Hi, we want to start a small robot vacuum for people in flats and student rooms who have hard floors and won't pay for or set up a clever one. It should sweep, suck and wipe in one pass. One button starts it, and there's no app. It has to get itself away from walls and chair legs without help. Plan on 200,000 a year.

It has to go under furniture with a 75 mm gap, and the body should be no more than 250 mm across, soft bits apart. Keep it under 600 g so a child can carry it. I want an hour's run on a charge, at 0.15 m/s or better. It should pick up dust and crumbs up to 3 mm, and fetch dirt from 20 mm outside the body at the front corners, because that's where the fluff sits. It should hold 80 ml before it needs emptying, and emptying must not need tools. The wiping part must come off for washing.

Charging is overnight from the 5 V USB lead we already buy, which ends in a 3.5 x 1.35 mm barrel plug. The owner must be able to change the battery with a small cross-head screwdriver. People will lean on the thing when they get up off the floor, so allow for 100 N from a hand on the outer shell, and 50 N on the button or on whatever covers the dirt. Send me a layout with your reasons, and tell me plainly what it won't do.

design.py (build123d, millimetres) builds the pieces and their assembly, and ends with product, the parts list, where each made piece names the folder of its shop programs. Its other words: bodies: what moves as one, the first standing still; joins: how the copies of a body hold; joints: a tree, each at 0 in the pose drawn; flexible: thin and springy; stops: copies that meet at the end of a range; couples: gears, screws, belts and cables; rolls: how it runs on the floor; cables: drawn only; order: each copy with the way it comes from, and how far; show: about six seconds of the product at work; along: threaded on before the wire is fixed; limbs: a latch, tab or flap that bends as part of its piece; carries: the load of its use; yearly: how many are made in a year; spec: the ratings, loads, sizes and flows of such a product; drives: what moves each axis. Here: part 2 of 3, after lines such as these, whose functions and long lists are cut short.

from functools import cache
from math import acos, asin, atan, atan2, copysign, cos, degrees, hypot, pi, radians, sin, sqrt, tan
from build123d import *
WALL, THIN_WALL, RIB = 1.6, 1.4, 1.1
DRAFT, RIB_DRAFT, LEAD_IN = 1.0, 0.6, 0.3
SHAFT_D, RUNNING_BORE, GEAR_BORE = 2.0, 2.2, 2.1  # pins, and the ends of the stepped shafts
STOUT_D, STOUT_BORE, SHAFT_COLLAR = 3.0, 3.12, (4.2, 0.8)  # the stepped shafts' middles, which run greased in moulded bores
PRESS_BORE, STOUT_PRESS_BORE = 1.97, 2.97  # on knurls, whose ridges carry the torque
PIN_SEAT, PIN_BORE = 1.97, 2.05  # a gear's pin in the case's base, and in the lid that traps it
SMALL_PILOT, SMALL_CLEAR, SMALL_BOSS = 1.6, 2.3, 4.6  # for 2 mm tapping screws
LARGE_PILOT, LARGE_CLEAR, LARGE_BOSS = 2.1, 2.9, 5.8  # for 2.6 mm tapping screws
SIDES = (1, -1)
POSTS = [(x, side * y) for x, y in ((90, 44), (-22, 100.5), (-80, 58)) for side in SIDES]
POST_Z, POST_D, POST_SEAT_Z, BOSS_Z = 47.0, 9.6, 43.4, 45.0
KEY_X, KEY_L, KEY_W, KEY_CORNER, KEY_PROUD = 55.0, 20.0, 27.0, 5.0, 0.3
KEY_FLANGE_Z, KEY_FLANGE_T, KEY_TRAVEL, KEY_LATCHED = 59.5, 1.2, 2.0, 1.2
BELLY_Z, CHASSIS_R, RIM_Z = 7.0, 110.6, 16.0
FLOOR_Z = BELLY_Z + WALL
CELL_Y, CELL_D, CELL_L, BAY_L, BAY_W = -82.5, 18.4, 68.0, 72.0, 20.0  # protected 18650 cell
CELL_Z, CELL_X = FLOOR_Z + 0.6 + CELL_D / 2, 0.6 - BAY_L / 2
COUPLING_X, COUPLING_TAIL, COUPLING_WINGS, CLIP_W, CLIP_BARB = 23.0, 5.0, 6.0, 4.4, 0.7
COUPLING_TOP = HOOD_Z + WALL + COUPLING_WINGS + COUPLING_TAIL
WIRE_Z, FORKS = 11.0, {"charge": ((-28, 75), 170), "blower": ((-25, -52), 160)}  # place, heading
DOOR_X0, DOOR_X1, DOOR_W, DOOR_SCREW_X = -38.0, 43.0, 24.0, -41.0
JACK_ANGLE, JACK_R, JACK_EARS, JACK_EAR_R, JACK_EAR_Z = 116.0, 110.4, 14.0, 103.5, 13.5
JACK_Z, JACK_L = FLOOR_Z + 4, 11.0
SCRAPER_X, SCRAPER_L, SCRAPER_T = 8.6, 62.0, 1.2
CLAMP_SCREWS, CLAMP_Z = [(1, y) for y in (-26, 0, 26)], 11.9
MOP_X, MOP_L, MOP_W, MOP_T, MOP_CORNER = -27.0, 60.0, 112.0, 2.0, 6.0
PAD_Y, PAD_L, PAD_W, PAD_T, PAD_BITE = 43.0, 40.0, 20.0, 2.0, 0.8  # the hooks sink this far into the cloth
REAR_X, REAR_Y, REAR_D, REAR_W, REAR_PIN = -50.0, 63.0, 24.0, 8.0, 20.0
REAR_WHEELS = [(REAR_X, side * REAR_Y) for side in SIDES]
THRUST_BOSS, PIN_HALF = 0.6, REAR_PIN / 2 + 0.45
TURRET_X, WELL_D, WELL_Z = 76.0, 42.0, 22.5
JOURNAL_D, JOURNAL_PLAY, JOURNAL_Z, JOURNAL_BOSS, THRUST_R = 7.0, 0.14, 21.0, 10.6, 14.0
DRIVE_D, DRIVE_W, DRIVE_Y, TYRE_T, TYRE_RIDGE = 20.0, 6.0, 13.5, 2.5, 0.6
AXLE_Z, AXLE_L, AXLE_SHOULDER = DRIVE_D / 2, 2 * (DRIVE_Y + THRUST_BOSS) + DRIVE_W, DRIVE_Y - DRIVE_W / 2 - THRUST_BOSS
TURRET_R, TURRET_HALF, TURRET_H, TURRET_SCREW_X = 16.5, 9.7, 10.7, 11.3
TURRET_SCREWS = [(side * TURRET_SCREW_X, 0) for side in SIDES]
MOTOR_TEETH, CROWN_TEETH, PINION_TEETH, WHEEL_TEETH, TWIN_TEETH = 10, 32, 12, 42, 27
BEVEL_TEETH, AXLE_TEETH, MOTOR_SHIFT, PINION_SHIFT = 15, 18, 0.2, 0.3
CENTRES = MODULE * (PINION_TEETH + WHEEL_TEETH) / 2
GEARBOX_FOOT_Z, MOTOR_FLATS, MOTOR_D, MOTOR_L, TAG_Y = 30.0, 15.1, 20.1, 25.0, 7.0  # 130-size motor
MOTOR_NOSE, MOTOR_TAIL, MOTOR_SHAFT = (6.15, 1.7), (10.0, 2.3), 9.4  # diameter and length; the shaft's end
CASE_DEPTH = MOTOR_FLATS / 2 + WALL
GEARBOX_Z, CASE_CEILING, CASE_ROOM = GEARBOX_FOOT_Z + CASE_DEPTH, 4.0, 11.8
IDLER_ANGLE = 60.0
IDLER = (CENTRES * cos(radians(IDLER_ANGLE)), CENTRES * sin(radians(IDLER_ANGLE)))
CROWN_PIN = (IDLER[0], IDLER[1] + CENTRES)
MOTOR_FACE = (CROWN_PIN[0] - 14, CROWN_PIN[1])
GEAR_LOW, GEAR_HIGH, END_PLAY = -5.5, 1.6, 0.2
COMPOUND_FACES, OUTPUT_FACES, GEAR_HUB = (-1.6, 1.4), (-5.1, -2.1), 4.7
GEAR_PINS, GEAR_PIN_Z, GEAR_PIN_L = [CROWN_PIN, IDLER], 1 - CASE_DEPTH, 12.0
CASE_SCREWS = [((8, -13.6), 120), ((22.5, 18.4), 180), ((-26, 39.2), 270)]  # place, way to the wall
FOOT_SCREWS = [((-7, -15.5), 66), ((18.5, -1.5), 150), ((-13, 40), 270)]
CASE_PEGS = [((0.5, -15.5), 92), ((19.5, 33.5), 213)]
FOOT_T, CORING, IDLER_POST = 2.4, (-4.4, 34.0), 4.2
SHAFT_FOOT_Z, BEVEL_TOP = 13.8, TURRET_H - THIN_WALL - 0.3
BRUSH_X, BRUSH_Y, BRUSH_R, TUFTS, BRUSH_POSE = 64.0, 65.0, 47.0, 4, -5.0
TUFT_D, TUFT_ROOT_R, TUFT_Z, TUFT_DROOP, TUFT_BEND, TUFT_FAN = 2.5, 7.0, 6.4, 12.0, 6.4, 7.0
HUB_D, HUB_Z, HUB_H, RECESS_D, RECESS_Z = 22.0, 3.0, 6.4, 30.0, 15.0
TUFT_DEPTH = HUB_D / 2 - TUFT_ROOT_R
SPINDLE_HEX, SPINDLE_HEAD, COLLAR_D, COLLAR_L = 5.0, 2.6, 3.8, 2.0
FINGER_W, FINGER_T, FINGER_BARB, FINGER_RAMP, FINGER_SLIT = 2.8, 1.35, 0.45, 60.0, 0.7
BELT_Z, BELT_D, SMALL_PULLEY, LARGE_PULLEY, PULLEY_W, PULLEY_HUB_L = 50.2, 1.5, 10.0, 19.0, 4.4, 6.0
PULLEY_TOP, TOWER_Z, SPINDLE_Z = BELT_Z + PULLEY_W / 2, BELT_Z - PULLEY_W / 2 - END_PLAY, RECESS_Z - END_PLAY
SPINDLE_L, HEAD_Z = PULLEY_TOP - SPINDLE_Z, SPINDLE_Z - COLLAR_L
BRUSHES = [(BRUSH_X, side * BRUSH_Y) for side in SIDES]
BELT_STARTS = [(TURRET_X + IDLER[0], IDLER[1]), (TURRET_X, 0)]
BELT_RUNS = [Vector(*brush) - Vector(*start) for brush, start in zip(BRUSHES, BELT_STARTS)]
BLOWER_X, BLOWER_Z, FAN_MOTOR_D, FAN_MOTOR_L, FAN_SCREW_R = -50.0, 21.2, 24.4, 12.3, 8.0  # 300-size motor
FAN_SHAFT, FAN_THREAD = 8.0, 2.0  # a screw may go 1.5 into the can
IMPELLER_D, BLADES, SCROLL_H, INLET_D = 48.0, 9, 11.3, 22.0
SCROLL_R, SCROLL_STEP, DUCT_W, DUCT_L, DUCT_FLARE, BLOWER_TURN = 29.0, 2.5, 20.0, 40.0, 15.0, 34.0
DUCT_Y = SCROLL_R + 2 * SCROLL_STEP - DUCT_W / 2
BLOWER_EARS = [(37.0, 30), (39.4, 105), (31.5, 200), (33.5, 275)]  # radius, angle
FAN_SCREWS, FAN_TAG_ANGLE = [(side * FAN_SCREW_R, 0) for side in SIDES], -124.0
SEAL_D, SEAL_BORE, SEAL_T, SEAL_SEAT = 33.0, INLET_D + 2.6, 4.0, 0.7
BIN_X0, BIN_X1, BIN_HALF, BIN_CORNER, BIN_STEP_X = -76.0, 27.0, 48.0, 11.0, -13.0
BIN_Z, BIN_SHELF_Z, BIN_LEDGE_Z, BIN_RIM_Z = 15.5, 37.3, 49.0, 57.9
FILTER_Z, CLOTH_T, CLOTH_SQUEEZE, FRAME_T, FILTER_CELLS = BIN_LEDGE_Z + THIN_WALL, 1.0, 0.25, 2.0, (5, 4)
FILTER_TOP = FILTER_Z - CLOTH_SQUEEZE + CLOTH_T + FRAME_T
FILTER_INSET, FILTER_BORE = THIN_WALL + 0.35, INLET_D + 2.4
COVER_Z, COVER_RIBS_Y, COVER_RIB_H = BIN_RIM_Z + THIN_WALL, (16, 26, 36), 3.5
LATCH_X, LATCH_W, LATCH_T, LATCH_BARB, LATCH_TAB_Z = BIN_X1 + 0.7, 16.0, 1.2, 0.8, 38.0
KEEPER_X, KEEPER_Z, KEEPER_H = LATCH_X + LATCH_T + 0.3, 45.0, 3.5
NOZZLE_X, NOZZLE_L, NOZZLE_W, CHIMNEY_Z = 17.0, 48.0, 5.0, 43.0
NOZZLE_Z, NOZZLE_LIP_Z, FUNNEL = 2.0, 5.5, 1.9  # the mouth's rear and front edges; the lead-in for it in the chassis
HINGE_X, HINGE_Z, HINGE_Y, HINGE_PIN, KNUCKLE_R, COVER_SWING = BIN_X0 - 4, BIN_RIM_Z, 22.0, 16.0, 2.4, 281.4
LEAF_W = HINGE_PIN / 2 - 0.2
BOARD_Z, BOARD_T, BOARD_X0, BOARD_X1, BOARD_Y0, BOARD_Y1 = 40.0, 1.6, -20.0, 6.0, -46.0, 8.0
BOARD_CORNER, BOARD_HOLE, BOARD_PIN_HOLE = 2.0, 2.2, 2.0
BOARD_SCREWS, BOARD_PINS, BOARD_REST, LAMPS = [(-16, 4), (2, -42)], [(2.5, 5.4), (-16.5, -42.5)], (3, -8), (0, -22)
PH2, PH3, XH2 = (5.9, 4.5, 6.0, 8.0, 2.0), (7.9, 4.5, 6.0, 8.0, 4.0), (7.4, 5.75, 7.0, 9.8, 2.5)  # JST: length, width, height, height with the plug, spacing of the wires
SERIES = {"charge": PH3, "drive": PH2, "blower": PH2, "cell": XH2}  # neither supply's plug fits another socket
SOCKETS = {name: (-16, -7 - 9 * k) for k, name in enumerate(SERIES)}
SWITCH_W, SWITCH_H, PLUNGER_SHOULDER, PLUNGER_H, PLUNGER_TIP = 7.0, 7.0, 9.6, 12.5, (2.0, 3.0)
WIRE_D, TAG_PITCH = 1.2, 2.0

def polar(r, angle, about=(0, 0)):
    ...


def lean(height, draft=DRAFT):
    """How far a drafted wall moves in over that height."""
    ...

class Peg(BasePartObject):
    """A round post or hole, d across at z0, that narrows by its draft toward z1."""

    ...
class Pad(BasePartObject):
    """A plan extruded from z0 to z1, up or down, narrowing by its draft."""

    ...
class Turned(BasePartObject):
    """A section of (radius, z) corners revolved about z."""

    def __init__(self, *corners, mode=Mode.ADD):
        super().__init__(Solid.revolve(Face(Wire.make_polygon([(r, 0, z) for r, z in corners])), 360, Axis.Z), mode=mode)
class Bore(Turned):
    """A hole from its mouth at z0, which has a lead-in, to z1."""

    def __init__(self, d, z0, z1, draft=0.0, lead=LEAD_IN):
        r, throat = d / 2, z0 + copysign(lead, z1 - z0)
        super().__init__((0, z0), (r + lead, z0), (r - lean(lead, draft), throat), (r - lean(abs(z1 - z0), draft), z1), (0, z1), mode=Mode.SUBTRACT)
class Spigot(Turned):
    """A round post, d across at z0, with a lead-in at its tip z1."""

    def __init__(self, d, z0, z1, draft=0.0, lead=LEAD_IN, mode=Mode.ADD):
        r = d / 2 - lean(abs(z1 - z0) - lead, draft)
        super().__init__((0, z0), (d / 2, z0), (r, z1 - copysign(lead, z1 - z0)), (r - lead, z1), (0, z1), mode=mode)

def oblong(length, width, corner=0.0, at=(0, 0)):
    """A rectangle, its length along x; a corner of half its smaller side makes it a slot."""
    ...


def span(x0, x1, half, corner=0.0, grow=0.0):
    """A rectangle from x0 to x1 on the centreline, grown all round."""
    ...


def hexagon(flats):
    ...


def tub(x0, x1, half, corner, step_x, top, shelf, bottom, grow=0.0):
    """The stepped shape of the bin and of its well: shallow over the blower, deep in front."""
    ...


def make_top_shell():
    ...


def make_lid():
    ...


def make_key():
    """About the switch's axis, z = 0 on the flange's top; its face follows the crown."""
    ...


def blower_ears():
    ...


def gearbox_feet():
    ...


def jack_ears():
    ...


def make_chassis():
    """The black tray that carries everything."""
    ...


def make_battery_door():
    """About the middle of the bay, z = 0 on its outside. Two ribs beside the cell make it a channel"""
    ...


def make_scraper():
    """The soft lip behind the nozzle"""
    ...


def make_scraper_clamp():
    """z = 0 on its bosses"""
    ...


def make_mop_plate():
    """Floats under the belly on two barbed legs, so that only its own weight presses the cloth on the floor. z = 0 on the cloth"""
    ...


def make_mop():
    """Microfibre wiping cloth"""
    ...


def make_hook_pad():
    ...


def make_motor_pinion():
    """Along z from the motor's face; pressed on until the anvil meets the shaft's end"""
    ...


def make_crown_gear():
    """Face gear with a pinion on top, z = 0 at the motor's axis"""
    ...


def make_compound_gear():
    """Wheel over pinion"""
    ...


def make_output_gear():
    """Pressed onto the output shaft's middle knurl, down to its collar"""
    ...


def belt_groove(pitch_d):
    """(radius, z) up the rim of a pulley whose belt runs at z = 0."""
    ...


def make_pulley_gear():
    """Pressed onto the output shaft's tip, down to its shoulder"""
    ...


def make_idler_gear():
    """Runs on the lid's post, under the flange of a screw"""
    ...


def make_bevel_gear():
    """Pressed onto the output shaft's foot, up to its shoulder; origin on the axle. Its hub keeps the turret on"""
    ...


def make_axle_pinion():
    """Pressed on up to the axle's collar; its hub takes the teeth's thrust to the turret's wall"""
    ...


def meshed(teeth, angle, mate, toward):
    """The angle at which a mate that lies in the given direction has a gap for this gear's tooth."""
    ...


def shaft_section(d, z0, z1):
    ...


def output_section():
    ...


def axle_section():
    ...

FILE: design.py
def spindle_shank():
    """(radius, z) from the brush spindle's collar to its tip."""
    shoulder = SPINDLE_L - PULLEY_W - PULLEY_HUB_L
    return [(COLLAR_D / 2, -COLLAR_L), (COLLAR_D / 2, 0), (STOUT_D / 2, 0), (STOUT_D / 2, shoulder), (SHAFT_D / 2, shoulder), *shaft_section(SHAFT_D, 0, SPINDLE_L)[3:]]


def make_output_shaft():
    """Knurled under its three gears, each of which has a shoulder"""
    with BuildPart() as shaft:
        Turned(*output_section())
    return shaft.part


def make_drive_axle():
    """Knurled under pinion and wheels, each of which has a shoulder"""
    with BuildPart() as axle:
        Turned(*axle_section())
    return axle.part


def make_hinge_pin():
    """Knurled at the end that stays in the bin"""
    with BuildPart() as pin:
        Turned(*shaft_section(SHAFT_D, 0, HINGE_PIN))
    return pin.part


def make_brush_spindle():
    """A hexagon head for the brush, a collar that leaves room for the hub's barbs, a shoulder and a knurl for the pulley"""
    with BuildPart() as spindle:
        Turned((0, -COLLAR_L), *spindle_shank())
        Pad(hexagon(SPINDLE_HEX), -COLLAR_L - SPINDLE_HEAD, -COLLAR_L)
    return spindle.part


# ---------------------------------------------------------------- gearbox


def motor_bay(grow=0.0):
    return oblong(MOTOR_L + 0.5 + 2 * grow, MOTOR_D + 0.2 + 2 * grow, 0.4 + grow, (MOTOR_FACE[0] - MOTOR_L / 2, MOTOR_FACE[1]))


def gear_room(grow=0.0):
    with BuildSketch() as plan:
        Polygon((0, 0), IDLER, CROWN_PIN, align=None)
        offset(amount=CASE_ROOM + grow)
        add(motor_bay(WALL), mode=Mode.ADD if grow else Mode.SUBTRACT)
        if grow:
            add(oblong(CENTRES, MOTOR_D + 0.2 + 2 * WALL, at=MOTOR_FACE))
    return plan.sketch


def lugs(screws):
    return [Pos(*at) * Rot(0, 0, way) for at, way in screws]


def motor_ways():
    """The motor's nose and its tail with the tags lie in the case's split."""
    with BuildPart() as ways:
        with BuildSketch(Plane.YZ.offset(MOTOR_FACE[0])):
            with Locations((MOTOR_FACE[1], 0)):
                Circle(MOTOR_NOSE[0] / 2 + 0.1)
        extrude(amount=3.2)
        with BuildSketch(Plane.YZ.offset(MOTOR_FACE[0] - MOTOR_L)):
            with Locations((MOTOR_FACE[1], 0)):
                Circle(MOTOR_TAIL[0] / 2 + 0.1)
                SlotOverall(17, 4)
        extrude(amount=-2.2)
    return ways.part


def make_gearbox_base():
    """The lower shell; its socket centres the output shaft on the turret's bearing"""
    floor, shaft_boss = WALL - CASE_DEPTH, GEAR_LOW - SHAFT_COLLAR[1] - 0.15
    with BuildPart() as base:
        Pad(gear_room(WALL + lean(CASE_DEPTH)), -CASE_DEPTH, 0, DRAFT)
        with Locations(lugs(CASE_SCREWS + CASE_PEGS)):
            Pad(span(-2.4, 4.8, 2.4, 2.4), -CASE_DEPTH, 0, DRAFT)
        with Locations(lugs(FOOT_SCREWS)):
            Pad(span(-3, 8, 3, 3), -CASE_DEPTH, FOOT_T - CASE_DEPTH)
        Pad(gear_room(), 0, floor, DRAFT, mode=Mode.SUBTRACT)
        Pad(motor_bay(), 0, floor, DRAFT, mode=Mode.SUBTRACT)
        add(motor_ways(), mode=Mode.SUBTRACT)
        Peg(6, floor, shaft_boss)
        Bore(STOUT_BORE, shaft_boss, -CASE_DEPTH)
        Peg(JOURNAL_BOSS + 2.6, -CASE_DEPTH, -CASE_DEPTH - 2)
        Bore(JOURNAL_BOSS, -CASE_DEPTH - 2, -CASE_DEPTH, lead=0.5)
        with Locations(GEAR_PINS):  # the gears rest on these bosses, which set the crown's depth of mesh
            Peg(5, floor, GEAR_LOW)
            Bore(PIN_SEAT, GEAR_LOW, GEAR_PIN_Z)
        with Locations(lugs(CASE_PEGS)):
            Bore(PIN_BORE + 0.05, 0, floor, RIB_DRAFT, 0.5)
        with Locations(lugs(CASE_SCREWS)):
            Bore(SMALL_PILOT, 0, floor, RIB_DRAFT)
        with Locations(CORING):
            Peg(2.2, 0, floor, RIB_DRAFT, mode=Mode.SUBTRACT)
        with Locations(lugs(FOOT_SCREWS)):
            Peg(LARGE_CLEAR, -CASE_DEPTH, FOOT_T - CASE_DEPTH, mode=Mode.SUBTRACT)
    return base.part


def make_gearbox_lid():
    """The upper shell, with a hump over the motor, a post for the idler gear and two pegs that find the base"""
    top, post_top = CASE_CEILING + WALL, PULLEY_TOP + END_PLAY - GEARBOX_Z
    with BuildPart() as lid:
        Pad(gear_room(WALL), 0, top, DRAFT)
        Pad(motor_bay(WALL - lean(top)), top, CASE_DEPTH, DRAFT)
        with Locations(lugs(CASE_SCREWS + CASE_PEGS)):
            Pad(span(-2.4, 4.8, 2.4, 2.4), 0, WALL)
        with Locations(lugs(CASE_PEGS)):
            Spigot(SHAFT_D, 0, -3.5, RIB_DRAFT)
        Pad(gear_room(), 0, CASE_CEILING, DRAFT, mode=Mode.SUBTRACT)
        Pad(motor_bay(), 0, MOTOR_FLATS / 2, DRAFT, mode=Mode.SUBTRACT)
        add(motor_ways(), mode=Mode.SUBTRACT)
        Peg(5, CASE_CEILING, GEAR_HIGH + 0.15)
        Bore(STOUT_BORE, GEAR_HIGH + 0.15, top)
        with Locations(GEAR_PINS):
            Peg(GEAR_HUB, CASE_CEILING, GEAR_HIGH + END_PLAY)
            Bore(PIN_BORE, GEAR_HIGH + END_PLAY, GEAR_PIN_Z + GEAR_PIN_L + 0.4)
        with Locations(IDLER):
            Peg(6.4, top, top + END_PLAY)
            Spigot(IDLER_POST, top + END_PLAY, post_top, RIB_DRAFT)
            Bore(SMALL_PILOT + 0.1, post_top, top + 0.4, RIB_DRAFT, 0.15)
        with Locations(CORING):
            Peg(2.2, 0, CASE_CEILING, RIB_DRAFT, mode=Mode.SUBTRACT)
        with Locations(lugs(CASE_SCREWS)):
            Peg(SMALL_CLEAR, 0, WALL, mode=Mode.SUBTRACT)
    return lid.part


def make_drive_motor():
    """130-size can along z from its face, flats across x, with two tags at the tail."""
    with BuildPart() as motor:
        Peg(MOTOR_D, -MOTOR_L, 0)
        Pad(oblong(MOTOR_FLATS, MOTOR_D + 1), -MOTOR_L, 0, mode=Mode.INTERSECT)
        Peg(MOTOR_NOSE[0], 0, MOTOR_NOSE[1])
        Peg(MOTOR_TAIL[0], -MOTOR_L - MOTOR_TAIL[1], -MOTOR_L)
        with Locations([(0, side * TAG_Y) for side in SIDES]):
            Pad(oblong(0.4, 2), -MOTOR_L - 4, -MOTOR_L)
        Peg(SHAFT_D + 0.06, 1 - MOTOR_L, MOTOR_NOSE[1], mode=Mode.SUBTRACT)
    return motor.part


def make_drive_rotor():
    with BuildPart() as rotor:
        Turned(*shaft_section(SHAFT_D, 1 - MOTOR_L, MOTOR_SHAFT))
    return rotor.part


# ---------------------------------------------------------------- turret and wheels


def turret_plan(grow=0.0):
    with BuildSketch() as plan:
        Circle(TURRET_R + grow)
        Rectangle(3 * TURRET_R, 2 * (TURRET_HALF + grow), mode=Mode.INTERSECT)
        fillet(plan.vertices(), 3 + grow)
    return plan.sketch


def make_turret():
    """Origin on the axle. Two arcs far out on its roof bear the nose's weight and the pull's tipping moment, and its journal runs in the chassis"""
    with BuildPart() as arcs:
        Turned((THRUST_R - 0.75, TURRET_H), (THRUST_R + 0.75, TURRET_H), (THRUST_R + 0.6, WELL_Z - AXLE_Z), (THRUST_R - 0.6, WELL_Z - AXLE_Z))
        Pad(oblong(3 * TURRET_R, 2 * (TURRET_HALF - 1.2)), TURRET_H, WELL_Z - AXLE_Z, 5, mode=Mode.INTERSECT)
    with BuildPart() as turret:
        Pad(turret_plan(), 0, TURRET_H, DRAFT)
        Pad(turret_plan(-THIN_WALL), 0, TURRET_H - THIN_WALL, DRAFT, mode=Mode.SUBTRACT)
        add(arcs.part)
        Spigot(JOURNAL_D, TURRET_H, GEARBOX_FOOT_Z - AXLE_Z - END_PLAY, RIB_DRAFT)
        Bore(STOUT_D + 0.5, GEARBOX_FOOT_Z - AXLE_Z - END_PLAY, TURRET_H - THIN_WALL, RIB_DRAFT)
        with Locations(TURRET_SCREWS):
            Peg(SMALL_BOSS, TURRET_H - THIN_WALL, 0, DRAFT)
            Bore(SMALL_PILOT, 0, TURRET_H - THIN_WALL, RIB_DRAFT)
        Cylinder(STOUT_BORE / 2, AXLE_L, rotation=(90, 0, 0), mode=Mode.SUBTRACT)
    return turret.part


def make_turret_cap():
    """Traps the axle, and covers the pinion with a trough"""
    def trough(grow):
        with BuildPart() as body:
            Pad(oblong(14.4 + 2 * grow, 2 * (TURRET_HALF - THIN_WALL + grow)), 0, -6.6 - grow, DRAFT)
            fillet(body.edges().group_by(Axis.Z)[0].filter_by(Axis.Y), 4.5 + grow)
        return body.part

    with BuildPart() as lips:
        Pad(turret_plan(-THIN_WALL - 0.15), 0, 1.2)
        Pad(turret_plan(-THIN_WALL - 1.15), 0, 1.2, mode=Mode.SUBTRACT)
        Pad(oblong(16, 2 * TURRET_R), 0, 1.2, mode=Mode.SUBTRACT)
        Pad(oblong(3 * TURRET_R, 7), 0, 1.2, mode=Mode.SUBTRACT)
    with BuildPart() as cap:
        Pad(turret_plan(), 0, -WALL)
        add([trough(THIN_WALL), lips.part])
        add(trough(0), mode=Mode.SUBTRACT)
        with Locations(TURRET_SCREWS):
            Peg(SMALL_CLEAR, 0, -WALL, mode=Mode.SUBTRACT)
        Cylinder(STOUT_BORE / 2, AXLE_L, rotation=(90, 0, 0), mode=Mode.SUBTRACT)
    return cap.part


def tyre_seat(d, width):
    """(radius, z) across a hub's rim: a ridge in the middle keeps the tyre on."""
    r, half = d / 2 - TYRE_T, width / 2
    return [(r - lean(half), -half), (r, -1), (r + TYRE_RIDGE, -0.6), (r + TYRE_RIDGE, 0.6), (r, 1), (r - lean(half), half)]


def wheel_hub(d, width, bore):
    """Its middle stands proud of the tyre on both sides, and takes the side thrust."""
    r, half, end = d / 2 - TYRE_T, width / 2, width / 2 + THRUST_BOSS
    with BuildPart() as hub:
        Turned((0, -half), *tyre_seat(d, width), (0, half))
        for side in SIDES:
            Turned((0, side * half), (r - 1.2, side * half), (r - 1.4, side * 0.7), (0, side * 0.7), mode=Mode.SUBTRACT)
            Peg(5.2, side * 0.7, side * end, 2 * DRAFT)
        for side in SIDES:
            Bore(bore, side * end, 0)
    return hub.part


def tyre(d, width, ribs):
    """Drawn 0.5 smaller than the hub that it is stretched over."""
    with BuildPart() as ring:
        with BuildSketch(Plane.XZ) as section:
            Polygon(*[(r - 0.25, z) for r, z in reversed(tyre_seat(d, width))], (d / 2, -width / 2), (d / 2, width / 2), align=None)
            fillet(section.vertices().group_by(Axis.X)[-1], 1.5)
        revolve(axis=Axis.Z)
        with PolarLocations(d / 2, ribs, 180 / ribs):
            Box(1.0, 0.8, width, mode=Mode.SUBTRACT)
    return ring.part


def make_drive_hub():
    return wheel_hub(DRIVE_D, DRIVE_W, PRESS_BORE)


def make_drive_tyre():
    return tyre(DRIVE_D, DRIVE_W, 24)


def make_rear_hub():
    return wheel_hub(REAR_D, REAR_W, RUNNING_BORE)


def make_rear_tyre():
    return tyre(REAR_D, REAR_W, 28)


# ---------------------------------------------------------------- brushes


def make_brush_pulley():
    """z = 0 at its belt; its hub is the spindle's upper bearing in the tower"""
    half, inside = PULLEY_W / 2, LARGE_PULLEY / 2 - 2.2
    with BuildPart() as pulley:
        Turned((0, -half), *belt_groove(LARGE_PULLEY), (0, half))
        Turned((2.8, half), (inside, half), (inside - 0.2, THIN_WALL - half), (3, THIN_WALL - half), mode=Mode.SUBTRACT)
        with PolarLocations(5.1, 4):
            Pad(oblong(5.2, RIB), THIN_WALL - half, half - 0.4)
        Spigot(6.2, -half, -half - PULLEY_HUB_L, RIB_DRAFT)
        Bore(PRESS_BORE, -half - PULLEY_HUB_L, half)
    return pulley.part


def belt(distance):
    """A round belt from a small pulley at the origin to a large one along +x."""
    small, large = SMALL_PULLEY / 2, LARGE_PULLEY / 2
    wrap = 90 + degrees(asin((large - small) / distance))
    with BuildPart() as loop:
        with BuildLine() as path:
            near = CenterArc((0, 0), small, wrap, 360 - 2 * wrap)
            far = CenterArc((distance, 0), large, -wrap, 2 * wrap)
            Line(near @ 1, far @ 0)
            Line(far @ 1, near @ 0)
        with BuildSketch(Plane(near @ 0, z_dir=near % 0)):
            Circle(BELT_D / 2)
        sweep(path=path.wire())
    return loop.part


def make_left_belt():
    return belt(BELT_RUNS[0].length)


def make_right_belt():
    return belt(BELT_RUNS[1].length)


def tuft_places():
    """The floors of a hub's tuft holes, z pointing out and down."""
    return [Rot(0, 0, 360 * k / TUFTS) * Pos(TUFT_ROOT_R, 0, TUFT_Z) * Rot(0, 90 + TUFT_DROOP, 0) for k in range(TUFTS)]


def brush_hub_blank():
    """As moulded, z = 0 on the floor: a cup with a block for each tuft. Two cheeks take the hexagon's torque, and two fingers snap over it."""
    top, crest, floor = HUB_Z + HUB_H, SPINDLE_Z - 0.4, HUB_Z + WALL
    flat, tip = SPINDLE_HEX / 2 + 0.05, SPINDLE_HEX / 2 - FINGER_BARB
    ramp = (flat - tip) / tan(radians(FINGER_RAMP))
    with BuildPart() as finger:
        with BuildSketch(Plane.YZ):
            Polygon((flat + 0.1, floor), (flat + FINGER_T + 0.2, floor), (flat + FINGER_T, crest), (flat + 0.1, crest), (tip, crest - 1), (tip, HEAD_Z + ramp), (flat, HEAD_Z), align=None)
        extrude(amount=FINGER_W, both=True)
        Pad(oblong(FINGER_W, HUB_D), floor, crest, RIB_DRAFT, mode=Mode.INTERSECT)
    with BuildPart() as hub:
        Peg(HUB_D, top, HUB_Z, DRAFT)
        fillet(hub.edges().group_by(Axis.Z)[0], 0.8)
        Peg(HUB_D - 2 * WALL, top, floor, DRAFT, mode=Mode.SUBTRACT)
        Peg(8.8, floor, HEAD_Z, DRAFT)
        Pad(oblong(FINGER_W + 2 * FINGER_SLIT, 10), floor, crest, -RIB_DRAFT, mode=Mode.SUBTRACT)
        Pad(hexagon(SPINDLE_HEX + 0.15), HEAD_Z - SPINDLE_HEAD, crest, mode=Mode.SUBTRACT)
        Pad(oblong(FINGER_W + 0.2, 2 * flat + 0.2), HUB_Z, floor, mode=Mode.SUBTRACT)  # window under the barbs
        with PolarLocations(0, 2):
            add(finger.part)
        with PolarLocations(TUFT_ROOT_R + 1, TUFTS):
            Pad(oblong(4.4, 4.4), floor, top, DRAFT)
    return hub.part


def make_brush_hub():
    """Snaps onto the spindle's hexagon; the barbs' ramps let it be pulled off with about 10 N"""
    with BuildPart() as hub:
        add(brush_hub_blank())
        with Locations(tuft_places()):
            Peg(TUFT_D, 0, TUFT_DEPTH + 1, mode=Mode.SUBTRACT)
    return hub.part


def make_tuft():
    """A bundle of nylon filaments along z, fanning out from its root. The floor bends its tips up by 4."""
    length, root = BRUSH_R - TUFT_ROOT_R, TUFT_DEPTH + 1
    with BuildPart() as tuft:
        Peg(TUFT_D + 0.12, 0, root)
        for row, count in ((-1, 6), (0, 7), (1, 6)):
            for k in range(count):
                across = (k - (count - 1) / 2) / 3
                with Locations(Pos(0.6 * row, 0.75 * across, root - 0.5) * Rot(-TUFT_FAN * across, 1.5 * row - TUFT_BEND, 0)):
                    Peg(0.9, 0, length - root + 0.5 - (k + row) % 3 * 0.6)
    return tuft.part


# ---------------------------------------------------------------- blower


def scroll(grow=0.0, past=0.0):
    """A two-centre spiral that opens anticlockwise into a flared duct, cut off at its mouth or that far past it."""
    outer, far = SCROLL_R + 2 * SCROLL_STEP, -DUCT_L - 6
    tongue = 180 - degrees(asin((DUCT_Y - DUCT_W / 2) / SCROLL_R))
    with BuildSketch() as plan:
        with BuildLine():
            first = CenterArc((SCROLL_STEP, 0), SCROLL_R, tongue, 360 - tongue)
            second = CenterArc((-SCROLL_STEP, 0), outer, 0, 90)
            Polyline(second @ 1, (far, outer), (far, (first @ 0).Y - lean((first @ 0).X - far, DUCT_FLARE)), first @ 0)
        make_face()
        fillet(plan.vertices().sort_by_distance(first @ 0)[0], 2.2)
        if grow:
            offset(amount=grow)
        add(span(2 * far, -DUCT_L - past, 2 * outer), mode=Mode.SUBTRACT)
    return plan.sketch


def ear_places():
    return lugs([(polar(r, angle), angle + 180) for r, angle in BLOWER_EARS])


def make_blower_base():
    """A plate with a lip for the scroll and a ring for the motor"""
    with BuildPart() as base:
        Pad(scroll(-0.15), THIN_WALL, THIN_WALL + 1)
        Pad(scroll(-1.15, 1), THIN_WALL, THIN_WALL + 1, mode=Mode.SUBTRACT)
        Pad(scroll(THIN_WALL), 0, THIN_WALL)
        with Locations(ear_places()):
            Pad(span(-3, 6, 3, 3), 0, THIN_WALL)
            Peg(LARGE_CLEAR, 0, THIN_WALL, mode=Mode.SUBTRACT)
        Peg(FAN_MOTOR_D + 2.8, 0, -2.5)
        Bore(FAN_MOTOR_D + 0.3, -2.5, 0, lead=0.5)
        Bore(6.4, 0, THIN_WALL)
        with Locations(FAN_SCREWS):  # seats that leave 1.4 of each screw in the motor
            Peg(4.4, THIN_WALL, WALL)
            Peg(SMALL_CLEAR, 0, WALL, mode=Mode.SUBTRACT)
    return base.part


def swirl(start, middle, end, width):
    """A curved vane through three (radius, angle) points."""
    with BuildSketch() as vane:
        SlotArc(Edge.make_three_point_arc(*(polar(*point) for point in (start, middle, end))), width)
    return vane.sketch


def make_blower_scroll():
    """Its inlet looks up through a swirl grille, and its duct opens into the rear of the body"""
    top = SCROLL_H + THIN_WALL
    with BuildPart() as cover:
        Pad(scroll(THIN_WALL), THIN_WALL, top, DRAFT)
        with Locations(ear_places()):
            Pad(span(-3, 6, 3, 3), THIN_WALL, 2 * THIN_WALL)
            Peg(LARGE_CLEAR, THIN_WALL, 2 * THIN_WALL, mode=Mode.SUBTRACT)
        Pad(scroll(0, 2), THIN_WALL, SCROLL_H, DRAFT, mode=Mode.SUBTRACT)
        Peg(INLET_D + 2.4, top, top + 1.6)
        Peg(INLET_D, SCROLL_H, top + 1.6, mode=Mode.SUBTRACT)
        with PolarLocations(0, 6):
            Pad(swirl((2.5, 0), (7.5, 32), (11.5, 62), 1.1), SCROLL_H, top)
        Peg(7, SCROLL_H, top)
        Peg(4, SCROLL_H, top, mode=Mode.SUBTRACT)
    return cover.part


def make_impeller():
    """Backward-curved blades on a dished plate that clears the motor's screws; its blind hub bottoms on the shaft's end"""
    r, low, high = IMPELLER_D / 2, THIN_WALL + 1, THIN_WALL + 2.4
    with BuildPart() as impeller:
        Turned((0, low), (2.5, low), (2.5, high), (10.2, high), (12, low), (r, low), (r, low + 1.2), (12.4, low + 1.2), (10.6, high + 1.2), (2.5, high + 1.2), (2.3, FAN_SHAFT + 1), (0, FAN_SHAFT + 1))
        with PolarLocations(0, BLADES):
            Pad(swirl((13.2, 0), (18.5, -17), (r - 0.9, -36), 1.25), low + 1.2, SCROLL_H - 1, DRAFT)
        Bore(PRESS_BORE, low, FAN_SHAFT)
    return impeller.part


def make_fan_motor():
    """300-size can along z from its face, with two tapped holes and two tags."""
    with BuildPart() as motor:
        Peg(FAN_MOTOR_D, -FAN_MOTOR_L, 0)
        Peg(6.2, 0, 1.2)
        with Locations([Rot(0, 0, FAN_TAG_ANGLE) * Pos(FAN_MOTOR_D / 2, side * TAG_PITCH / 2) for side in SIDES]):
            Pad(oblong(5, 1.2), 1.4 - FAN_MOTOR_L, 1.8 - FAN_MOTOR_L)
        with Locations(FAN_SCREWS):
            Peg(2, 0, -FAN_THREAD, mode=Mode.SUBTRACT)
        Peg(SHAFT_D + 0.06, 1 - FAN_MOTOR_L, 1.2, mode=Mode.SUBTRACT)
    return motor.part


def make_fan_rotor():
    with BuildPart() as rotor:
        Turned(*shaft_section(SHAFT_D, 1 - FAN_MOTOR_L, FAN_SHAFT))
    return rotor.part


def make_inlet_seal():
    """Soft polyurethane foam of 3 kPa at 40%, drawn free; the bin's seat squeezes it by a third, with about 1 N"""
    with BuildPart() as seal:
        Peg(SEAL_D, 0, SEAL_T)
        Peg(SEAL_BORE, 0, SEAL_T, mode=Mode.SUBTRACT)
    return seal.part


# ---------------------------------------------------------------- dust bin


def bin_plan(grow=0.0):
    return span(BIN_X0, BIN_X1, BIN_HALF, BIN_CORNER, grow)


def leaf(y, reach, way):
    """One leaf of the cover's hinge: a knuckle with a strap that runs forward, above the axis or below it."""
    with BuildPart() as half:
        with BuildSketch(Plane.XZ.offset(-y)):
            with Locations((HINGE_X, HINGE_Z)):
                Circle(KNUCKLE_R)
            with Locations((HINGE_X + reach / 2, HINGE_Z + way * KNUCKLE_R / 2)):
                Rectangle(reach, KNUCKLE_R)
        extrude(amount=LEAF_W / 2, both=True)
    return half.part


def hinge_mouths(y):
    """The outer faces of the two leaves that lie y from the middle, z pointing inward."""
    return [Pos(HINGE_X, side * (y + LEAF_W / 2), HINGE_Z) * Rot(side * 90, 0, 0) for side in SIDES]


def keeper_relief():
    """The room over the keeper's bar."""
    with BuildPart() as room:
        Pad(span(KEEPER_X - 0.4, KEEPER_X + 5, LATCH_W), BIN_RIM_Z, KEEPER_Z + KEEPER_H, DRAFT)
    return room.part


def make_bin():
    """Air comes up the nozzle's chimney, rises through the filter and leaves down the round tube"""
    body = (BIN_X0 + THIN_WALL, BIN_X1 - THIN_WALL, BIN_HALF - THIN_WALL, BIN_CORNER - THIN_WALL, BIN_STEP_X)
    outside = NOZZLE_W + 2 * THIN_WALL
    with BuildPart() as keeper:  # a bar on two cheeks, which the latch passes behind
        Pad(span(BIN_X1 - 2.4, KEEPER_X + WALL, LATCH_W / 2 + 2), BIN_RIM_Z, KEEPER_Z, DRAFT)
        Pad(span(BIN_X1 - 4, KEEPER_X, LATCH_W / 2 + 0.5), KEEPER_Z, BIN_RIM_Z, RIB_DRAFT, mode=Mode.SUBTRACT)
        add(keeper_relief(), mode=Mode.SUBTRACT)
    with BuildPart() as nozzle:  # its mouth slopes up toward the front, so that crumbs pass in under the lip
        Pad(oblong(outside, NOZZLE_L + 2 * THIN_WALL, 5), BIN_Z, 0, RIB_DRAFT)
        split(bisect_by=Plane((0, 0, (NOZZLE_Z + NOZZLE_LIP_Z) / 2), z_dir=(NOZZLE_Z - NOZZLE_LIP_Z, 0, outside)))
    with BuildPart() as dust_bin:
        Pad(bin_plan(), BIN_RIM_Z, BIN_LEDGE_Z, DRAFT)
        add(tub(*body, BIN_LEDGE_Z, BIN_SHELF_Z, BIN_Z))
        add([leaf(side * (HINGE_Y + HINGE_PIN / 4), BIN_X0 + 1 - HINGE_X, -1) for side in SIDES])
        add(keeper.part)
        Pad(bin_plan(-THIN_WALL), BIN_RIM_Z, FILTER_Z, DRAFT, mode=Mode.SUBTRACT)
        add(tub(*body, FILTER_Z, BIN_SHELF_Z, BIN_Z, -THIN_WALL), mode=Mode.SUBTRACT)
        with Locations((NOZZLE_X, 0)):
            add(nozzle.part)
            Pad(oblong(NOZZLE_W + 2.4, NOZZLE_L + 2.4, 5), BIN_Z + THIN_WALL, CHIMNEY_Z, RIB_DRAFT)
            Pad(oblong(NOZZLE_W, NOZZLE_L, 4), NOZZLE_Z, CHIMNEY_Z, RIB_DRAFT, mode=Mode.SUBTRACT)
        with Locations((BLOWER_X, 0)):
            Peg(SEAL_D + 1, BIN_SHELF_Z, BIN_SHELF_Z - SEAL_SEAT, 10)  # seat for the blower's seal
            Peg(INLET_D + 4.4, BIN_SHELF_Z + THIN_WALL, FILTER_Z, DRAFT)
            Peg(INLET_D + 2, FILTER_Z, FILTER_TOP)
            Peg(INLET_D + 0.3, BIN_SHELF_Z - SEAL_SEAT, FILTER_TOP, DRAFT, mode=Mode.SUBTRACT)
        with Locations(hinge_mouths(HINGE_Y + HINGE_PIN / 4)):
            Bore(PRESS_BORE, 0, LEAF_W)
    return dust_bin.part


def make_bin_cover():
    """Its lip holds the filter down, and it folds right back against the bin's rear wall. Its latch hooks under the keeper, and is freed by pressing its tab against the bin, which stops it"""
    outer, catch, barb = LATCH_X + LATCH_T, KEEPER_Z - 0.1, KEEPER_X + LATCH_BARB
    with BuildPart() as latch:
        with BuildSketch(Plane.XZ):
            Polygon((LATCH_X, BIN_RIM_Z), (LATCH_X + 0.22, LATCH_TAB_Z), (outer - 0.2, LATCH_TAB_Z), (outer + 0.2, catch - 3), (barb, catch - 0.5), (barb, catch), (outer + 0.14, catch), (outer, BIN_RIM_Z), align=None)
        extrude(amount=LATCH_W, both=True)
        Pad(span(BIN_X1, barb + 2, LATCH_W / 2), BIN_RIM_Z, LATCH_TAB_Z - 1, RIB_DRAFT, mode=Mode.INTERSECT)
    with BuildPart() as cover:
        Pad(bin_plan(-THIN_WALL - 0.25), BIN_RIM_Z, FILTER_TOP, DRAFT)
        Pad(bin_plan(-THIN_WALL - 1.35), FILTER_TOP, BIN_RIM_Z, DRAFT, mode=Mode.SUBTRACT)
        with Locations([(0, side * y) for y in COVER_RIBS_Y for side in SIDES]):  # the air passes under these ribs
            Pad(span(BIN_X0 + 2.2, BIN_X1 - 2.2, 0.65), BIN_RIM_Z, BIN_RIM_Z - COVER_RIB_H, DRAFT)
        Pad(bin_plan(), BIN_RIM_Z, COVER_Z)
        Pad(span(BIN_X1 - 1, outer, LATCH_W / 2 + 2), BIN_RIM_Z, COVER_Z)
        add(latch.part)
        add([leaf(side * (HINGE_Y - HINGE_PIN / 4), 7.5, 1) for side in SIDES])
        with Locations(hinge_mouths(HINGE_Y - HINGE_PIN / 4)):
            Bore(RUNNING_BORE, 0, LEAF_W)
    return cover.part


def make_filter_frame():
    """A grid with a collar for the bin's tube and a tab to lift it by, z = 0 on the cloth"""
    columns, rows = FILTER_CELLS
    length, width = BIN_X1 - BIN_X0 - 2 * FILTER_INSET, 2 * (BIN_HALF - FILTER_INSET)
    with BuildPart() as frame:
        with BuildSketch():
            add(bin_plan(-FILTER_INSET))
            add(bin_plan(-FILTER_INSET - 2.6), mode=Mode.SUBTRACT)
            with Locations(((BIN_X0 + BIN_X1) / 2, 0)):
                with GridLocations(length / columns, 0, columns - 1, 1):
                    Rectangle(WALL, width - 2)
                with GridLocations(0, width / rows, 1, rows - 1):
                    Rectangle(length - 2, WALL)
            with Locations((BLOWER_X, 0)):
                Circle(FILTER_BORE / 2 + 2.2)
                Circle(FILTER_BORE / 2, mode=Mode.SUBTRACT)
        extrude(amount=FRAME_T)
        Pad(span(-12, 4, 0.6), FRAME_T, FRAME_T + 4.2, DRAFT)
    return frame.part


def make_filter_cloth():
    """Polyester fleece, drawn free; the cover squeezes its edge onto the ledge"""
    with BuildPart() as cloth:
        Pad(bin_plan(-FILTER_INSET), 0, CLOTH_T)
        with Locations((BLOWER_X, 0)):
            Peg(FILTER_BORE, 0, CLOTH_T, mode=Mode.SUBTRACT)
    return cloth.part


# ---------------------------------------------------------------- electrics


def make_board():
    """Origin under the switch"""
    with BuildPart() as board:
        Pad(oblong(BOARD_X1 - BOARD_X0, BOARD_Y1 - BOARD_Y0, BOARD_CORNER, ((BOARD_X0 + BOARD_X1) / 2, (BOARD_Y0 + BOARD_Y1) / 2)), 0, BOARD_T)
        with Locations(BOARD_SCREWS):
            Peg(BOARD_HOLE, 0, BOARD_T, mode=Mode.SUBTRACT)
        with Locations(BOARD_PINS):
            Peg(BOARD_PIN_HOLE, 0, BOARD_T, mode=Mode.SUBTRACT)
    return board.part


def make_switch():
    with BuildPart() as switch:
        Pad(oblong(SWITCH_W, SWITCH_W), 0, SWITCH_H)
        Pad(oblong(4.1, 4.1), SWITCH_H - 3 - KEY_TRAVEL, SWITCH_H, mode=Mode.SUBTRACT)
    return switch.part

def make_switch_plunger():
    with BuildPart() as plunger:
        Pad(oblong(4, 4), SWITCH_H - 3, PLUNGER_SHOULDER)
        Pad(oblong(*PLUNGER_TIP), PLUNGER_SHOULDER, PLUNGER_H)
    return plunger.part


def header(length, width, height, *_):
    """A JST header, its ways along y, with the slot for the plug's key."""
    with BuildPart() as socket:
        Pad(oblong(width, length), 0, height)
        Pad(oblong(width - 1.2, length - 1.1), 1.5, height, mode=Mode.SUBTRACT)
        Pad(oblong(2, 1.2, at=(width / 2, 0)), 2.5, height, mode=Mode.SUBTRACT)
    return socket.part


def housing(length, width, height, mated, spacing):
    """A JST plug with its key and two ways for the wires."""
    with BuildPart() as plug:
        Pad(oblong(width - 1.16, length - 1.06), 1.5, height + 0.8)
        Pad(oblong(1, 1, at=(width / 2 - 0.55, 0)), 2.7, height + 0.8)
        Pad(oblong(width, length - 0.1), height + 0.8, mated)
        with GridLocations(0, spacing, 1, 2):
            Peg(WIRE_D + 0.1, mated, mated - 3, mode=Mode.SUBTRACT)
    return plug.part


def make_socket():
    return header(*PH2)


def make_plug():
    return housing(*PH2)


def make_charge_socket():
    return header(*PH3)


def make_charge_plug():
    return housing(*PH3)


def make_cell_socket():
    return header(*XH2)


def make_cell_plug():
    return housing(*XH2)


def make_coupling():
    """The socket on the end of the lead from the board. Its wings rest on the hood, and the cell plugs into it from the bay."""
    length, width, *_, spacing = XH2
    with BuildPart() as coupling:
        Pad(oblong(width - 2, length + 4), COUPLING_WINGS - 1.5, COUPLING_WINGS)
        Pad(oblong(width - 1, length - 1), 0, COUPLING_WINGS, mode=Mode.SUBTRACT)
        add(make_cell_socket())
        Pad(oblong(width, length), 0, -COUPLING_TAIL)
        with GridLocations(0, spacing, 1, 2):
            Peg(WIRE_D + 0.1, -COUPLING_TAIL, 3 - COUPLING_TAIL, mode=Mode.SUBTRACT)
    return coupling.part


def make_jack():
    """3.5 x 1.35 barrel socket with two ears, its mouth at the origin, facing +x."""
    ear_x, ear_z = JACK_EAR_R - JACK_R, JACK_EAR_Z - JACK_Z
    with BuildPart() as jack:
        Pad(span(-JACK_L, 0, 4), FLOOR_Z - JACK_Z, 4)
        Pad(oblong(5, JACK_EARS + 5, 2.5, (ear_x, 0)), ear_z, ear_z + WALL)
        with Locations([(ear_x, side * JACK_EARS / 2) for side in SIDES]):
            Peg(SMALL_CLEAR, ear_z, 4, mode=Mode.SUBTRACT)
        with Locations([(-JACK_L, side * TAG_PITCH / 2) for side in SIDES]):
            Box(5, 1.2, 0.4)
        with Locations(Rot(0, -90, 0)):
            Turned((0.65, 8.5), (1.9, 8.5), (1.9, 0), (0, 0), (0, 1), (0.65, 1), mode=Mode.SUBTRACT)
    return jack.part


def make_cell():
    """18650 with its protection board under the wrapper at the far end, where the lead leaves."""
    with BuildPart() as cell:
        Peg(CELL_D, 0, CELL_L)
        fillet(cell.edges().filter_by(GeomType.CIRCLE), 0.8)
    return cell.part


def pan_screw(d, length, head_d, head_h, point):
    """Origin under the head, shank toward -z, with a cross recess."""
    with BuildPart() as screw:
        Turned((0, -length), (d / 2 - point / 2, -length), (d / 2, point - length), (d / 2, 0), (head_d / 2, 0), (head_d / 2, 0.55 * head_h), (0.34 * head_d, head_h), (0, head_h))
        with PolarLocations(0, 2, 0, 180):
            Pad(oblong(0.55 * head_d, 0.13 * head_d), head_h, 0.4 * head_h, mode=Mode.SUBTRACT)
    return screw.part


def make_small_screw():
    return pan_screw(2, 6, 3.8, 1.66, 1.6)


def make_large_screw():
    return pan_screw(2.6, 8, 4.9, 2.16, 2.08)


def make_motor_screw():
    return pan_screw(2, 3, 4, 1.6, 0.3)


def make_idler_screw():
    with BuildPart() as screw:
        add(make_small_screw())
        Peg(6, 0, 0.6)
    return screw.part


def dowel(length):
    with BuildPart() as pin:
        Peg(SHAFT_D, 0, length)
        chamfer(pin.edges().filter_by(GeomType.CIRCLE), 0.2)
    return pin.part


def make_crown_pin():
    return dowel(GEAR_PIN_L)


def make_compound_pin():
    return dowel(GEAR_PIN_L)


def make_wheel_pin():
    return dowel(REAR_PIN)


# ---------------------------------------------------------------- places

GEARBOX = Pos(TURRET_X, 0, GEARBOX_Z)
TURRET = Pos(TURRET_X, 0, AXLE_Z)
BLOWER = Pos(BLOWER_X, 0, BLOWER_Z) * Rot(0, 0, BLOWER_TURN)
DRIVE_MOTOR = GEARBOX * Pos(*MOTOR_FACE) * Rot(0, 90, 0)
BOARD_TOP = Pos(KEY_X, 0, BOARD_Z + BOARD_T)
JACK = Rot(0, 0, JACK_ANGLE) * Pos(JACK_R, 0, JACK_Z)
ACROSS, UPWARD = Rot(90, 0, 0), Rot(180, 0, 0)  # z to -y; z down
COUPLING = Pos(COUPLING_X, CELL_Y, COUPLING_TOP - COUPLING_TAIL) * UPWARD
HEADERS = {name: BOARD_TOP * Pos(*at) for name, at in SOCKETS.items()}
BRUSH_PLACES = [Pos(*at) * Rot(0, 0, -side * BRUSH_POSE) for at, side in zip(BRUSHES, SIDES)]

CROWN_TURN = 180 + 180 / CROWN_TEETH
COMPOUND_TURN = meshed(PINION_TEETH, CROWN_TURN, WHEEL_TEETH, -90)
OUTPUT_TURN = meshed(PINION_TEETH, COMPOUND_TURN, WHEEL_TEETH, IDLER_ANGLE + 180)
TWIN_TURN = meshed(TWIN_TEETH, 0, TWIN_TEETH, IDLER_ANGLE)

if __name__ == "__main__":
    small_screw, large_screw, motor_screw, hinge_pin = make_small_screw(), make_large_screw(), make_motor_screw(), make_hinge_pin()
    brush_pulley, spindle, brush_hub, tuft = make_brush_pulley(), make_brush_spindle(), make_brush_hub(), make_tuft()
    drive_hub, drive_tyre, rear_hub, rear_tyre, wheel_pin = make_drive_hub(), make_drive_tyre(), make_rear_hub(), make_rear_tyre(), make_wheel_pin()
    socket, plug, cell_plug, hook_pad = make_socket(), make_plug(), make_cell_plug(), make_hook_pad()
    assembly = Compound(children=[
        Location() * make_chassis(),  # Chassis-1
        Location() * make_top_shell(),  # Top shell-1
        Location() * make_lid(),  # Lid-1
        Pos(KEY_X, 0, KEY_FLANGE_Z) * make_key(),  # Key-1
        *[Pos(x, y, POST_SEAT_Z) * UPWARD * large_screw for x, y in POSTS],  # Shell screw
        GEARBOX * make_gearbox_base(),  # Gearbox base-1
        GEARBOX * make_gearbox_lid(),  # Gearbox lid-1
        *[GEARBOX * Pos(*at, WALL) * small_screw for at, _ in CASE_SCREWS],  # Case screw
        *[Pos(*at, GEARBOX_FOOT_Z + FOOT_T) * large_screw for at in gearbox_feet()],  # Gearbox screw
        DRIVE_MOTOR * make_drive_motor(),  # Drive motor-1
        DRIVE_MOTOR * make_drive_rotor(),  # Drive rotor-1
        DRIVE_MOTOR * make_motor_pinion(),  # Motor pinion-1
        GEARBOX * Pos(*CROWN_PIN, GEAR_PIN_Z) * make_crown_pin(),  # Crown pin-1
        GEARBOX * Pos(*IDLER, GEAR_PIN_Z) * make_compound_pin(),  # Compound pin-1
        GEARBOX * Pos(*CROWN_PIN) * Rot(0, 0, CROWN_TURN) * make_crown_gear(),  # Crown gear-1
        GEARBOX * Pos(*IDLER) * Rot(0, 0, COMPOUND_TURN) * make_compound_gear(),  # Compound gear-1
        GEARBOX * Rot(0, 0, OUTPUT_TURN) * make_output_gear(),  # Output gear-1
        Pos(TURRET_X, 0, SHAFT_FOOT_Z) * make_output_shaft(),  # Output shaft-1
        Pos(*BELT_STARTS[1], BELT_Z) * make_pulley_gear(),  # Pulley gear-1
        Pos(*BELT_STARTS[0], BELT_Z) * Rot(0, 0, TWIN_TURN) * make_idler_gear(),  # Idler gear-1
        Pos(*BELT_STARTS[0], PULLEY_TOP + END_PLAY) * make_idler_screw(),  # Idler screw-1
        TURRET * make_turret(),  # Turret-1
        TURRET * make_turret_cap(),  # Turret cap-1
        *[TURRET * Pos(*at, -WALL) * UPWARD * small_screw for at in TURRET_SCREWS],  # Turret screw
        TURRET * Rot(0, 0, -90) * make_bevel_gear(),  # Bevel gear-1
        TURRET * ACROSS * Rot(0, 0, 90 + 180 / AXLE_TEETH) * make_axle_pinion(),  # Axle pinion-1
        TURRET * ACROSS * make_drive_axle(),  # Drive axle-1
        *[TURRET * Pos(0, side * DRIVE_Y) * ACROSS * drive_hub for side in SIDES],  # Drive hub
        *[TURRET * Pos(0, side * DRIVE_Y) * ACROSS * drive_tyre for side in SIDES],  # Drive tyre
        *[Pos(x, y + REAR_PIN / 2, REAR_D / 2) * ACROSS * wheel_pin for x, y in REAR_WHEELS],  # Wheel pin
        *[Pos(*at, REAR_D / 2) * ACROSS * rear_hub for at in REAR_WHEELS],  # Rear hub
        *[Pos(*at, REAR_D / 2) * ACROSS * rear_tyre for at in REAR_WHEELS],  # Rear tyre
        Pos(*BELT_STARTS[0], BELT_Z) * Rot(0, 0, degrees(atan2(BELT_RUNS[0].Y, BELT_RUNS[0].X))) * make_left_belt(),  # Left belt-1
        Pos(*BELT_STARTS[1], BELT_Z) * Rot(0, 0, degrees(atan2(BELT_RUNS[1].Y, BELT_RUNS[1].X))) * make_right_belt(),  # Right belt-1
        *[place * Pos(0, 0, BELT_Z) * brush_pulley for place in BRUSH_PLACES],  # Brush pulley
        *[place * Pos(0, 0, SPINDLE_Z) * spindle for place in BRUSH_PLACES],  # Brush spindle
        *[place * brush_hub for place in BRUSH_PLACES],  # Brush hub
        *[place * hole * tuft for place in BRUSH_PLACES for hole in tuft_places()],  # Tuft
        BLOWER * make_blower_base(),  # Blower base-1
        BLOWER * make_blower_scroll(),  # Blower scroll-1
        BLOWER * make_impeller(),  # Impeller-1
        BLOWER * make_fan_motor(),  # Fan motor-1
        BLOWER * make_fan_rotor(),  # Fan rotor-1
        *[BLOWER * Pos(*at, WALL) * motor_screw for at in FAN_SCREWS],  # Motor screw
        *[Pos(*at, BLOWER_Z + 2 * THIN_WALL) * large_screw for at in blower_ears()],  # Blower screw
        BLOWER * Pos(0, 0, SCROLL_H + THIN_WALL) * make_inlet_seal(),  # Inlet seal-1
        Location() * make_bin(),  # Bin-1
        Location() * make_bin_cover(),  # Bin cover-1
        *[Pos(HINGE_X, side * (HINGE_Y + HINGE_PIN / 2), HINGE_Z) * Rot(side * 90, 0, 0) * hinge_pin for side in SIDES],  # Hinge pin
        Pos(0, 0, FILTER_Z - CLOTH_SQUEEZE) * make_filter_cloth(),  # Filter cloth-1
        Pos(0, 0, FILTER_TOP - FRAME_T) * make_filter_frame(),  # Filter frame-1
        Pos(SCRAPER_X, 0, FLOOR_Z) * make_scraper(),  # Scraper-1
        Pos(0, 0, CLAMP_Z) * make_scraper_clamp(),  # Scraper clamp-1
        *[Pos(*at, CLAMP_Z + WALL) * small_screw for at in CLAMP_SCREWS],  # Clamp screw
        Pos(MOP_X, 0, MOP_T) * make_mop_plate(),  # Mop plate-1
        *[Pos(MOP_X, side * PAD_Y, MOP_T - PAD_BITE) * hook_pad for side in SIDES],  # Hook pad
        Pos(MOP_X, 0, 0) * make_mop(),  # Mop-1
        Pos(CELL_X, CELL_Y, CELL_Z) * Rot(0, 90, 0) * make_cell(),  # Cell-1
        Pos(0, CELL_Y, BELLY_Z) * make_battery_door(),  # Battery door-1
        Pos(DOOR_SCREW_X, CELL_Y, BELLY_Z) * UPWARD * small_screw,  # Door screw-1
        Pos(KEY_X, 0, BOARD_Z) * make_board(),  # Board-1
        *[BOARD_TOP * Pos(*at) * small_screw for at in BOARD_SCREWS],  # Board screw
        BOARD_TOP * make_switch(),  # Switch-1
        BOARD_TOP * make_switch_plunger(),  # Switch plunger-1
        *[HEADERS[name] * socket for name in ("drive", "blower")],  # Socket
        *[HEADERS[name] * plug for name in ("drive", "blower")],  # Plug
        HEADERS["charge"] * make_charge_socket(),  # Charge socket-1
        HEADERS["charge"] * make_charge_plug(),  # Charge plug-1
        HEADERS["cell"] * make_cell_socket(),  # Cell socket-1
        COUPLING * make_coupling(),  # Cell coupling-1
        *[place * cell_plug for place in (COUPLING, HEADERS["cell"])],  # Cell plug
        JACK * make_jack(),  # Charging jack-1
        *[ear * Pos(0, 0, JACK_EAR_Z + WALL) * small_screw for ear in jack_ears()],  # Jack screw
    ])


# ---------------------------------------------------------------- product


def copies(name, count, first=1):
    return [f"{name}-{k}" for k in range(first, first + count)]


def made(name, material, finish, **more):
    return {name: {"folder": name.lower().replace(" ", "_"), "material": material, "finish": finish, **more}}


def hinge(name, at, axis, on="frame", **more):
    return {"name": name, "type": "hinge", "on": on, "moves": name, "at": list(at), "axis": axis, **more}


def slide(name, at, axis, travel, on="frame", **more):
    return {"name": name, "type": "slide", "on": on, "moves": name, "at": list(at), "axis": axis, "range": travel, **more}


def put(names, way=None, travel=0, **more):
    return {"put": [names] if isinstance(names, str) else names, **({"from": list(way), "travel": travel} if way else {}), **more}


def spot(place):
    return [round(v, 2) for v in place.position]


def pair(*stops):
    """A red and a black wire along stops of (place, heading, way from the black to the red, and their spacing if they part)."""
    def wire(side):
        return [["frame", [round(v, 2) for v in Vector(*at) + Vector(*across).normalized() * (side * (apart[0] if apart else WIRE_D + 0.2) / 2)], list(way)] for at, way, across, *apart in stops]

    return [{"d": WIRE_D, "finish": colour, "through": wire(side)} for side, colour in zip(SIDES, ("red plastic", "black plastic"))]


def lead(socket_name, *route):
    *_, mated, spacing = SERIES[socket_name]
    return pair((spot(HEADERS[socket_name] * Pos(0, 0, mated - 1)), UP, LEFT, spacing), *route)


def fork(name, side):
    at, heading = FORKS[name]
    return (*at, WIRE_Z), (*polar(1, heading), 0), (*polar(1, heading - 90 * side), 0)


UP, DOWN, AHEAD, BACK, LEFT, RIGHT = [0, 0, 1], [0, 0, -1], [1, 0, 0], [-1, 0, 0], [0, 1, 0], [0, -1, 0]
WHITE, BLACK, GREY, NATURAL = "#f4f4f4 plastic", "#18181a plastic", "#b4b8c4 plastic", "#f0eee4 plastic"
DRIVE_MOTOR_NAME = "brushed DC motor, size 130, 3.7 V 2 W, 7500 rpm at 0.8 mN m, with knurled shaft and suppression capacitor"
FAN_MOTOR_NAME = "brushed DC motor, size 300, fan winding, 3.7 V 0.9 W, 8000 rpm at 0.6 mN m, with knurled shaft"
SWITCH_NAME = "self-locking push switch 7 x 7, two changeover poles, break before make, 30 V 0.5 A, with return spring"
DRIVE_TAGS = DRIVE_MOTOR * Pos(0, 0, -MOTOR_L - 3.2)
FAN_TAGS = BLOWER * Rot(0, 0, FAN_TAG_ANGLE) * Pos(FAN_MOTOR_D / 2 + 2.4, 0, 1.6 - FAN_MOTOR_L)
JACK_TAGS = JACK * Pos(-JACK_L - 2.4, 0)
HOOK_FLEX, LATCH_FLEX, LEG_FLEX, LID_LIFT, BIN_LIFT = 5.5, 6, 4.6, 240, 120
BOARD_SOCKETS, BOARD_PLUGS = [*copies("Socket", 2), "Charge socket-1", "Cell socket-1"], [*copies("Plug", 2), "Charge plug-1", "Cell plug-2"]
STAGE = WHEEL_TEETH / PINION_TEETH
MOTOR_RPM, MOTOR_TORQUE = 7500, 0.0008
REDUCTION = CROWN_TEETH / MOTOR_TEETH * STAGE**2

product = {
    "name": "Small round sweeping robot",
    "yearly": 200000,
    "pieces": {
        **made("Chassis", "ABS", BLACK), **made("Top shell", "ABS", WHITE), **made("Lid", "ABS", WHITE), **made("Key", "ABS", BLACK),
        **made("Battery door", "ABS", BLACK), **made("Scraper", "TPE", "light grey rubber"), **made("Scraper clamp", "ABS", BLACK),
        **made("Mop plate", "ABS", BLACK), **made("Mop", "felt", "#6cc4e4 fabric"),  # microfibre
        **made("Gearbox base", "ABS", BLACK), **made("Gearbox lid", "ABS", BLACK),
        **made("Motor pinion", "acetal (POM)", NATURAL), **made("Crown gear", "PA6", NATURAL), **made("Compound gear", "acetal (POM)", NATURAL),
        **made("Output gear", "PA6", NATURAL), **made("Pulley gear", "PA6", NATURAL), **made("Idler gear", "acetal (POM)", NATURAL),
        **made("Bevel gear", "acetal (POM)", NATURAL), **made("Axle pinion", "PA6", NATURAL),
        **made("Output shaft", "cold-heading steel C10C", "nickel"),
        **made("Drive axle", "cold-heading steel C10C", "nickel"), **made("Brush spindle", "cold-heading steel C10C", "nickel"),
        **made("Turret", "acetal (POM)", BLACK), **made("Turret cap", "acetal (POM)", BLACK),
        **made("Drive hub", "acetal (POM)", BLACK), **made("Drive tyre", "TPE", "black rubber"),
        **made("Rear hub", "acetal (POM)", BLACK), **made("Rear tyre", "TPE", "black rubber"),
        **made("Brush pulley", "acetal (POM)", BLACK), **made("Brush hub", "PP", BLACK),
        **made("Blower base", "ABS", BLACK), **made("Blower scroll", "ABS", BLACK), **made("Impeller", "PA6", BLACK), **made("Inlet seal", "foam", "dark grey foam"),
        **made("Bin", "ABS", GREY), **made("Bin cover", "ABS", GREY), **made("Filter frame", "ABS", BLACK), **made("Filter cloth", "felt", "white fabric"),
        **made("Hinge pin", "cold-heading steel C10C", "nickel"), **made("Board", "FR4", "#d8c070 plastic"),
        **{name: {"bought": "TAPPING 2.6x8"} for name in ("Shell screw", "Gearbox screw", "Blower screw")},
        **{name: {"bought": "TAPPING 2x6"} for name in ("Case screw", "Turret screw", "Clamp screw", "Door screw", "Board screw", "Jack screw")},
        "Motor screw": {"bought": "ISO7045 M2x3"},  # with a nylon locking patch, drawn plain
        "Idler screw": {"bought": "washer-head tapping screw 2 x 6", "material": "steel", "finish": "zinc steel", "grams": 0.3,
                        "threads": [{"male": True, "d": 2, "pitch": -0.8, "from": [0, 0, 0], "to": [0, 0, -6]}]},
        "Crown pin": {"bought": "ISO2338 2x12"}, "Compound pin": {"bought": "ISO2338 2x12"}, "Wheel pin": {"bought": "ISO2338 2x20"},
        "Drive motor": {"bought": DRIVE_MOTOR_NAME, "material": "steel", "finish": "zinc steel", "grams": 16},
        "Drive rotor": {"bought": DRIVE_MOTOR_NAME, "material": "steel", "finish": "steel", "grams": 0.8},
        "Fan motor": {"bought": FAN_MOTOR_NAME, "material": "steel", "finish": "zinc steel", "grams": 20,
                      "threads": [{"male": False, "d": 2, "pitch": 0.4, "from": [*at, 0], "to": [*at, -FAN_THREAD]} for at in FAN_SCREWS]},
        "Fan rotor": {"bought": FAN_MOTOR_NAME, "material": "steel", "finish": "steel", "grams": 0.5},
        "Left belt": {"bought": "round drive belt 1.5 x 145, silicone", "material": "silicone", "finish": "white rubber", "grams": 0.3},
        "Right belt": {"bought": "round drive belt 1.5 x 160, silicone", "material": "silicone", "finish": "white rubber", "grams": 0.3},
        "Tuft": {"bought": "bristle tuft, nylon filament 0.18 x 40, with its staple", "material": "PA6", "finish": "#1c1712 plastic", "grams": 0.15, "flexible": True},
        "Hook pad": {"bought": "self-adhesive hook tape 20 x 40", "material": "fabric", "finish": "white fabric", "grams": 0.4},
        "Cell": {"bought": "18650 lithium-ion cell 3.7 V 1200 mAh with protection circuit, PTC thermistor and lead", "material": "steel", "finish": "#1670d8 plastic", "grams": 38},
        "Switch": {"bought": SWITCH_NAME, "material": "PA6", "finish": "dark grey plastic", "grams": 0.5},
        "Switch plunger": {"bought": SWITCH_NAME, "material": "acetal (POM)", "finish": "white plastic", "grams": 0.1},
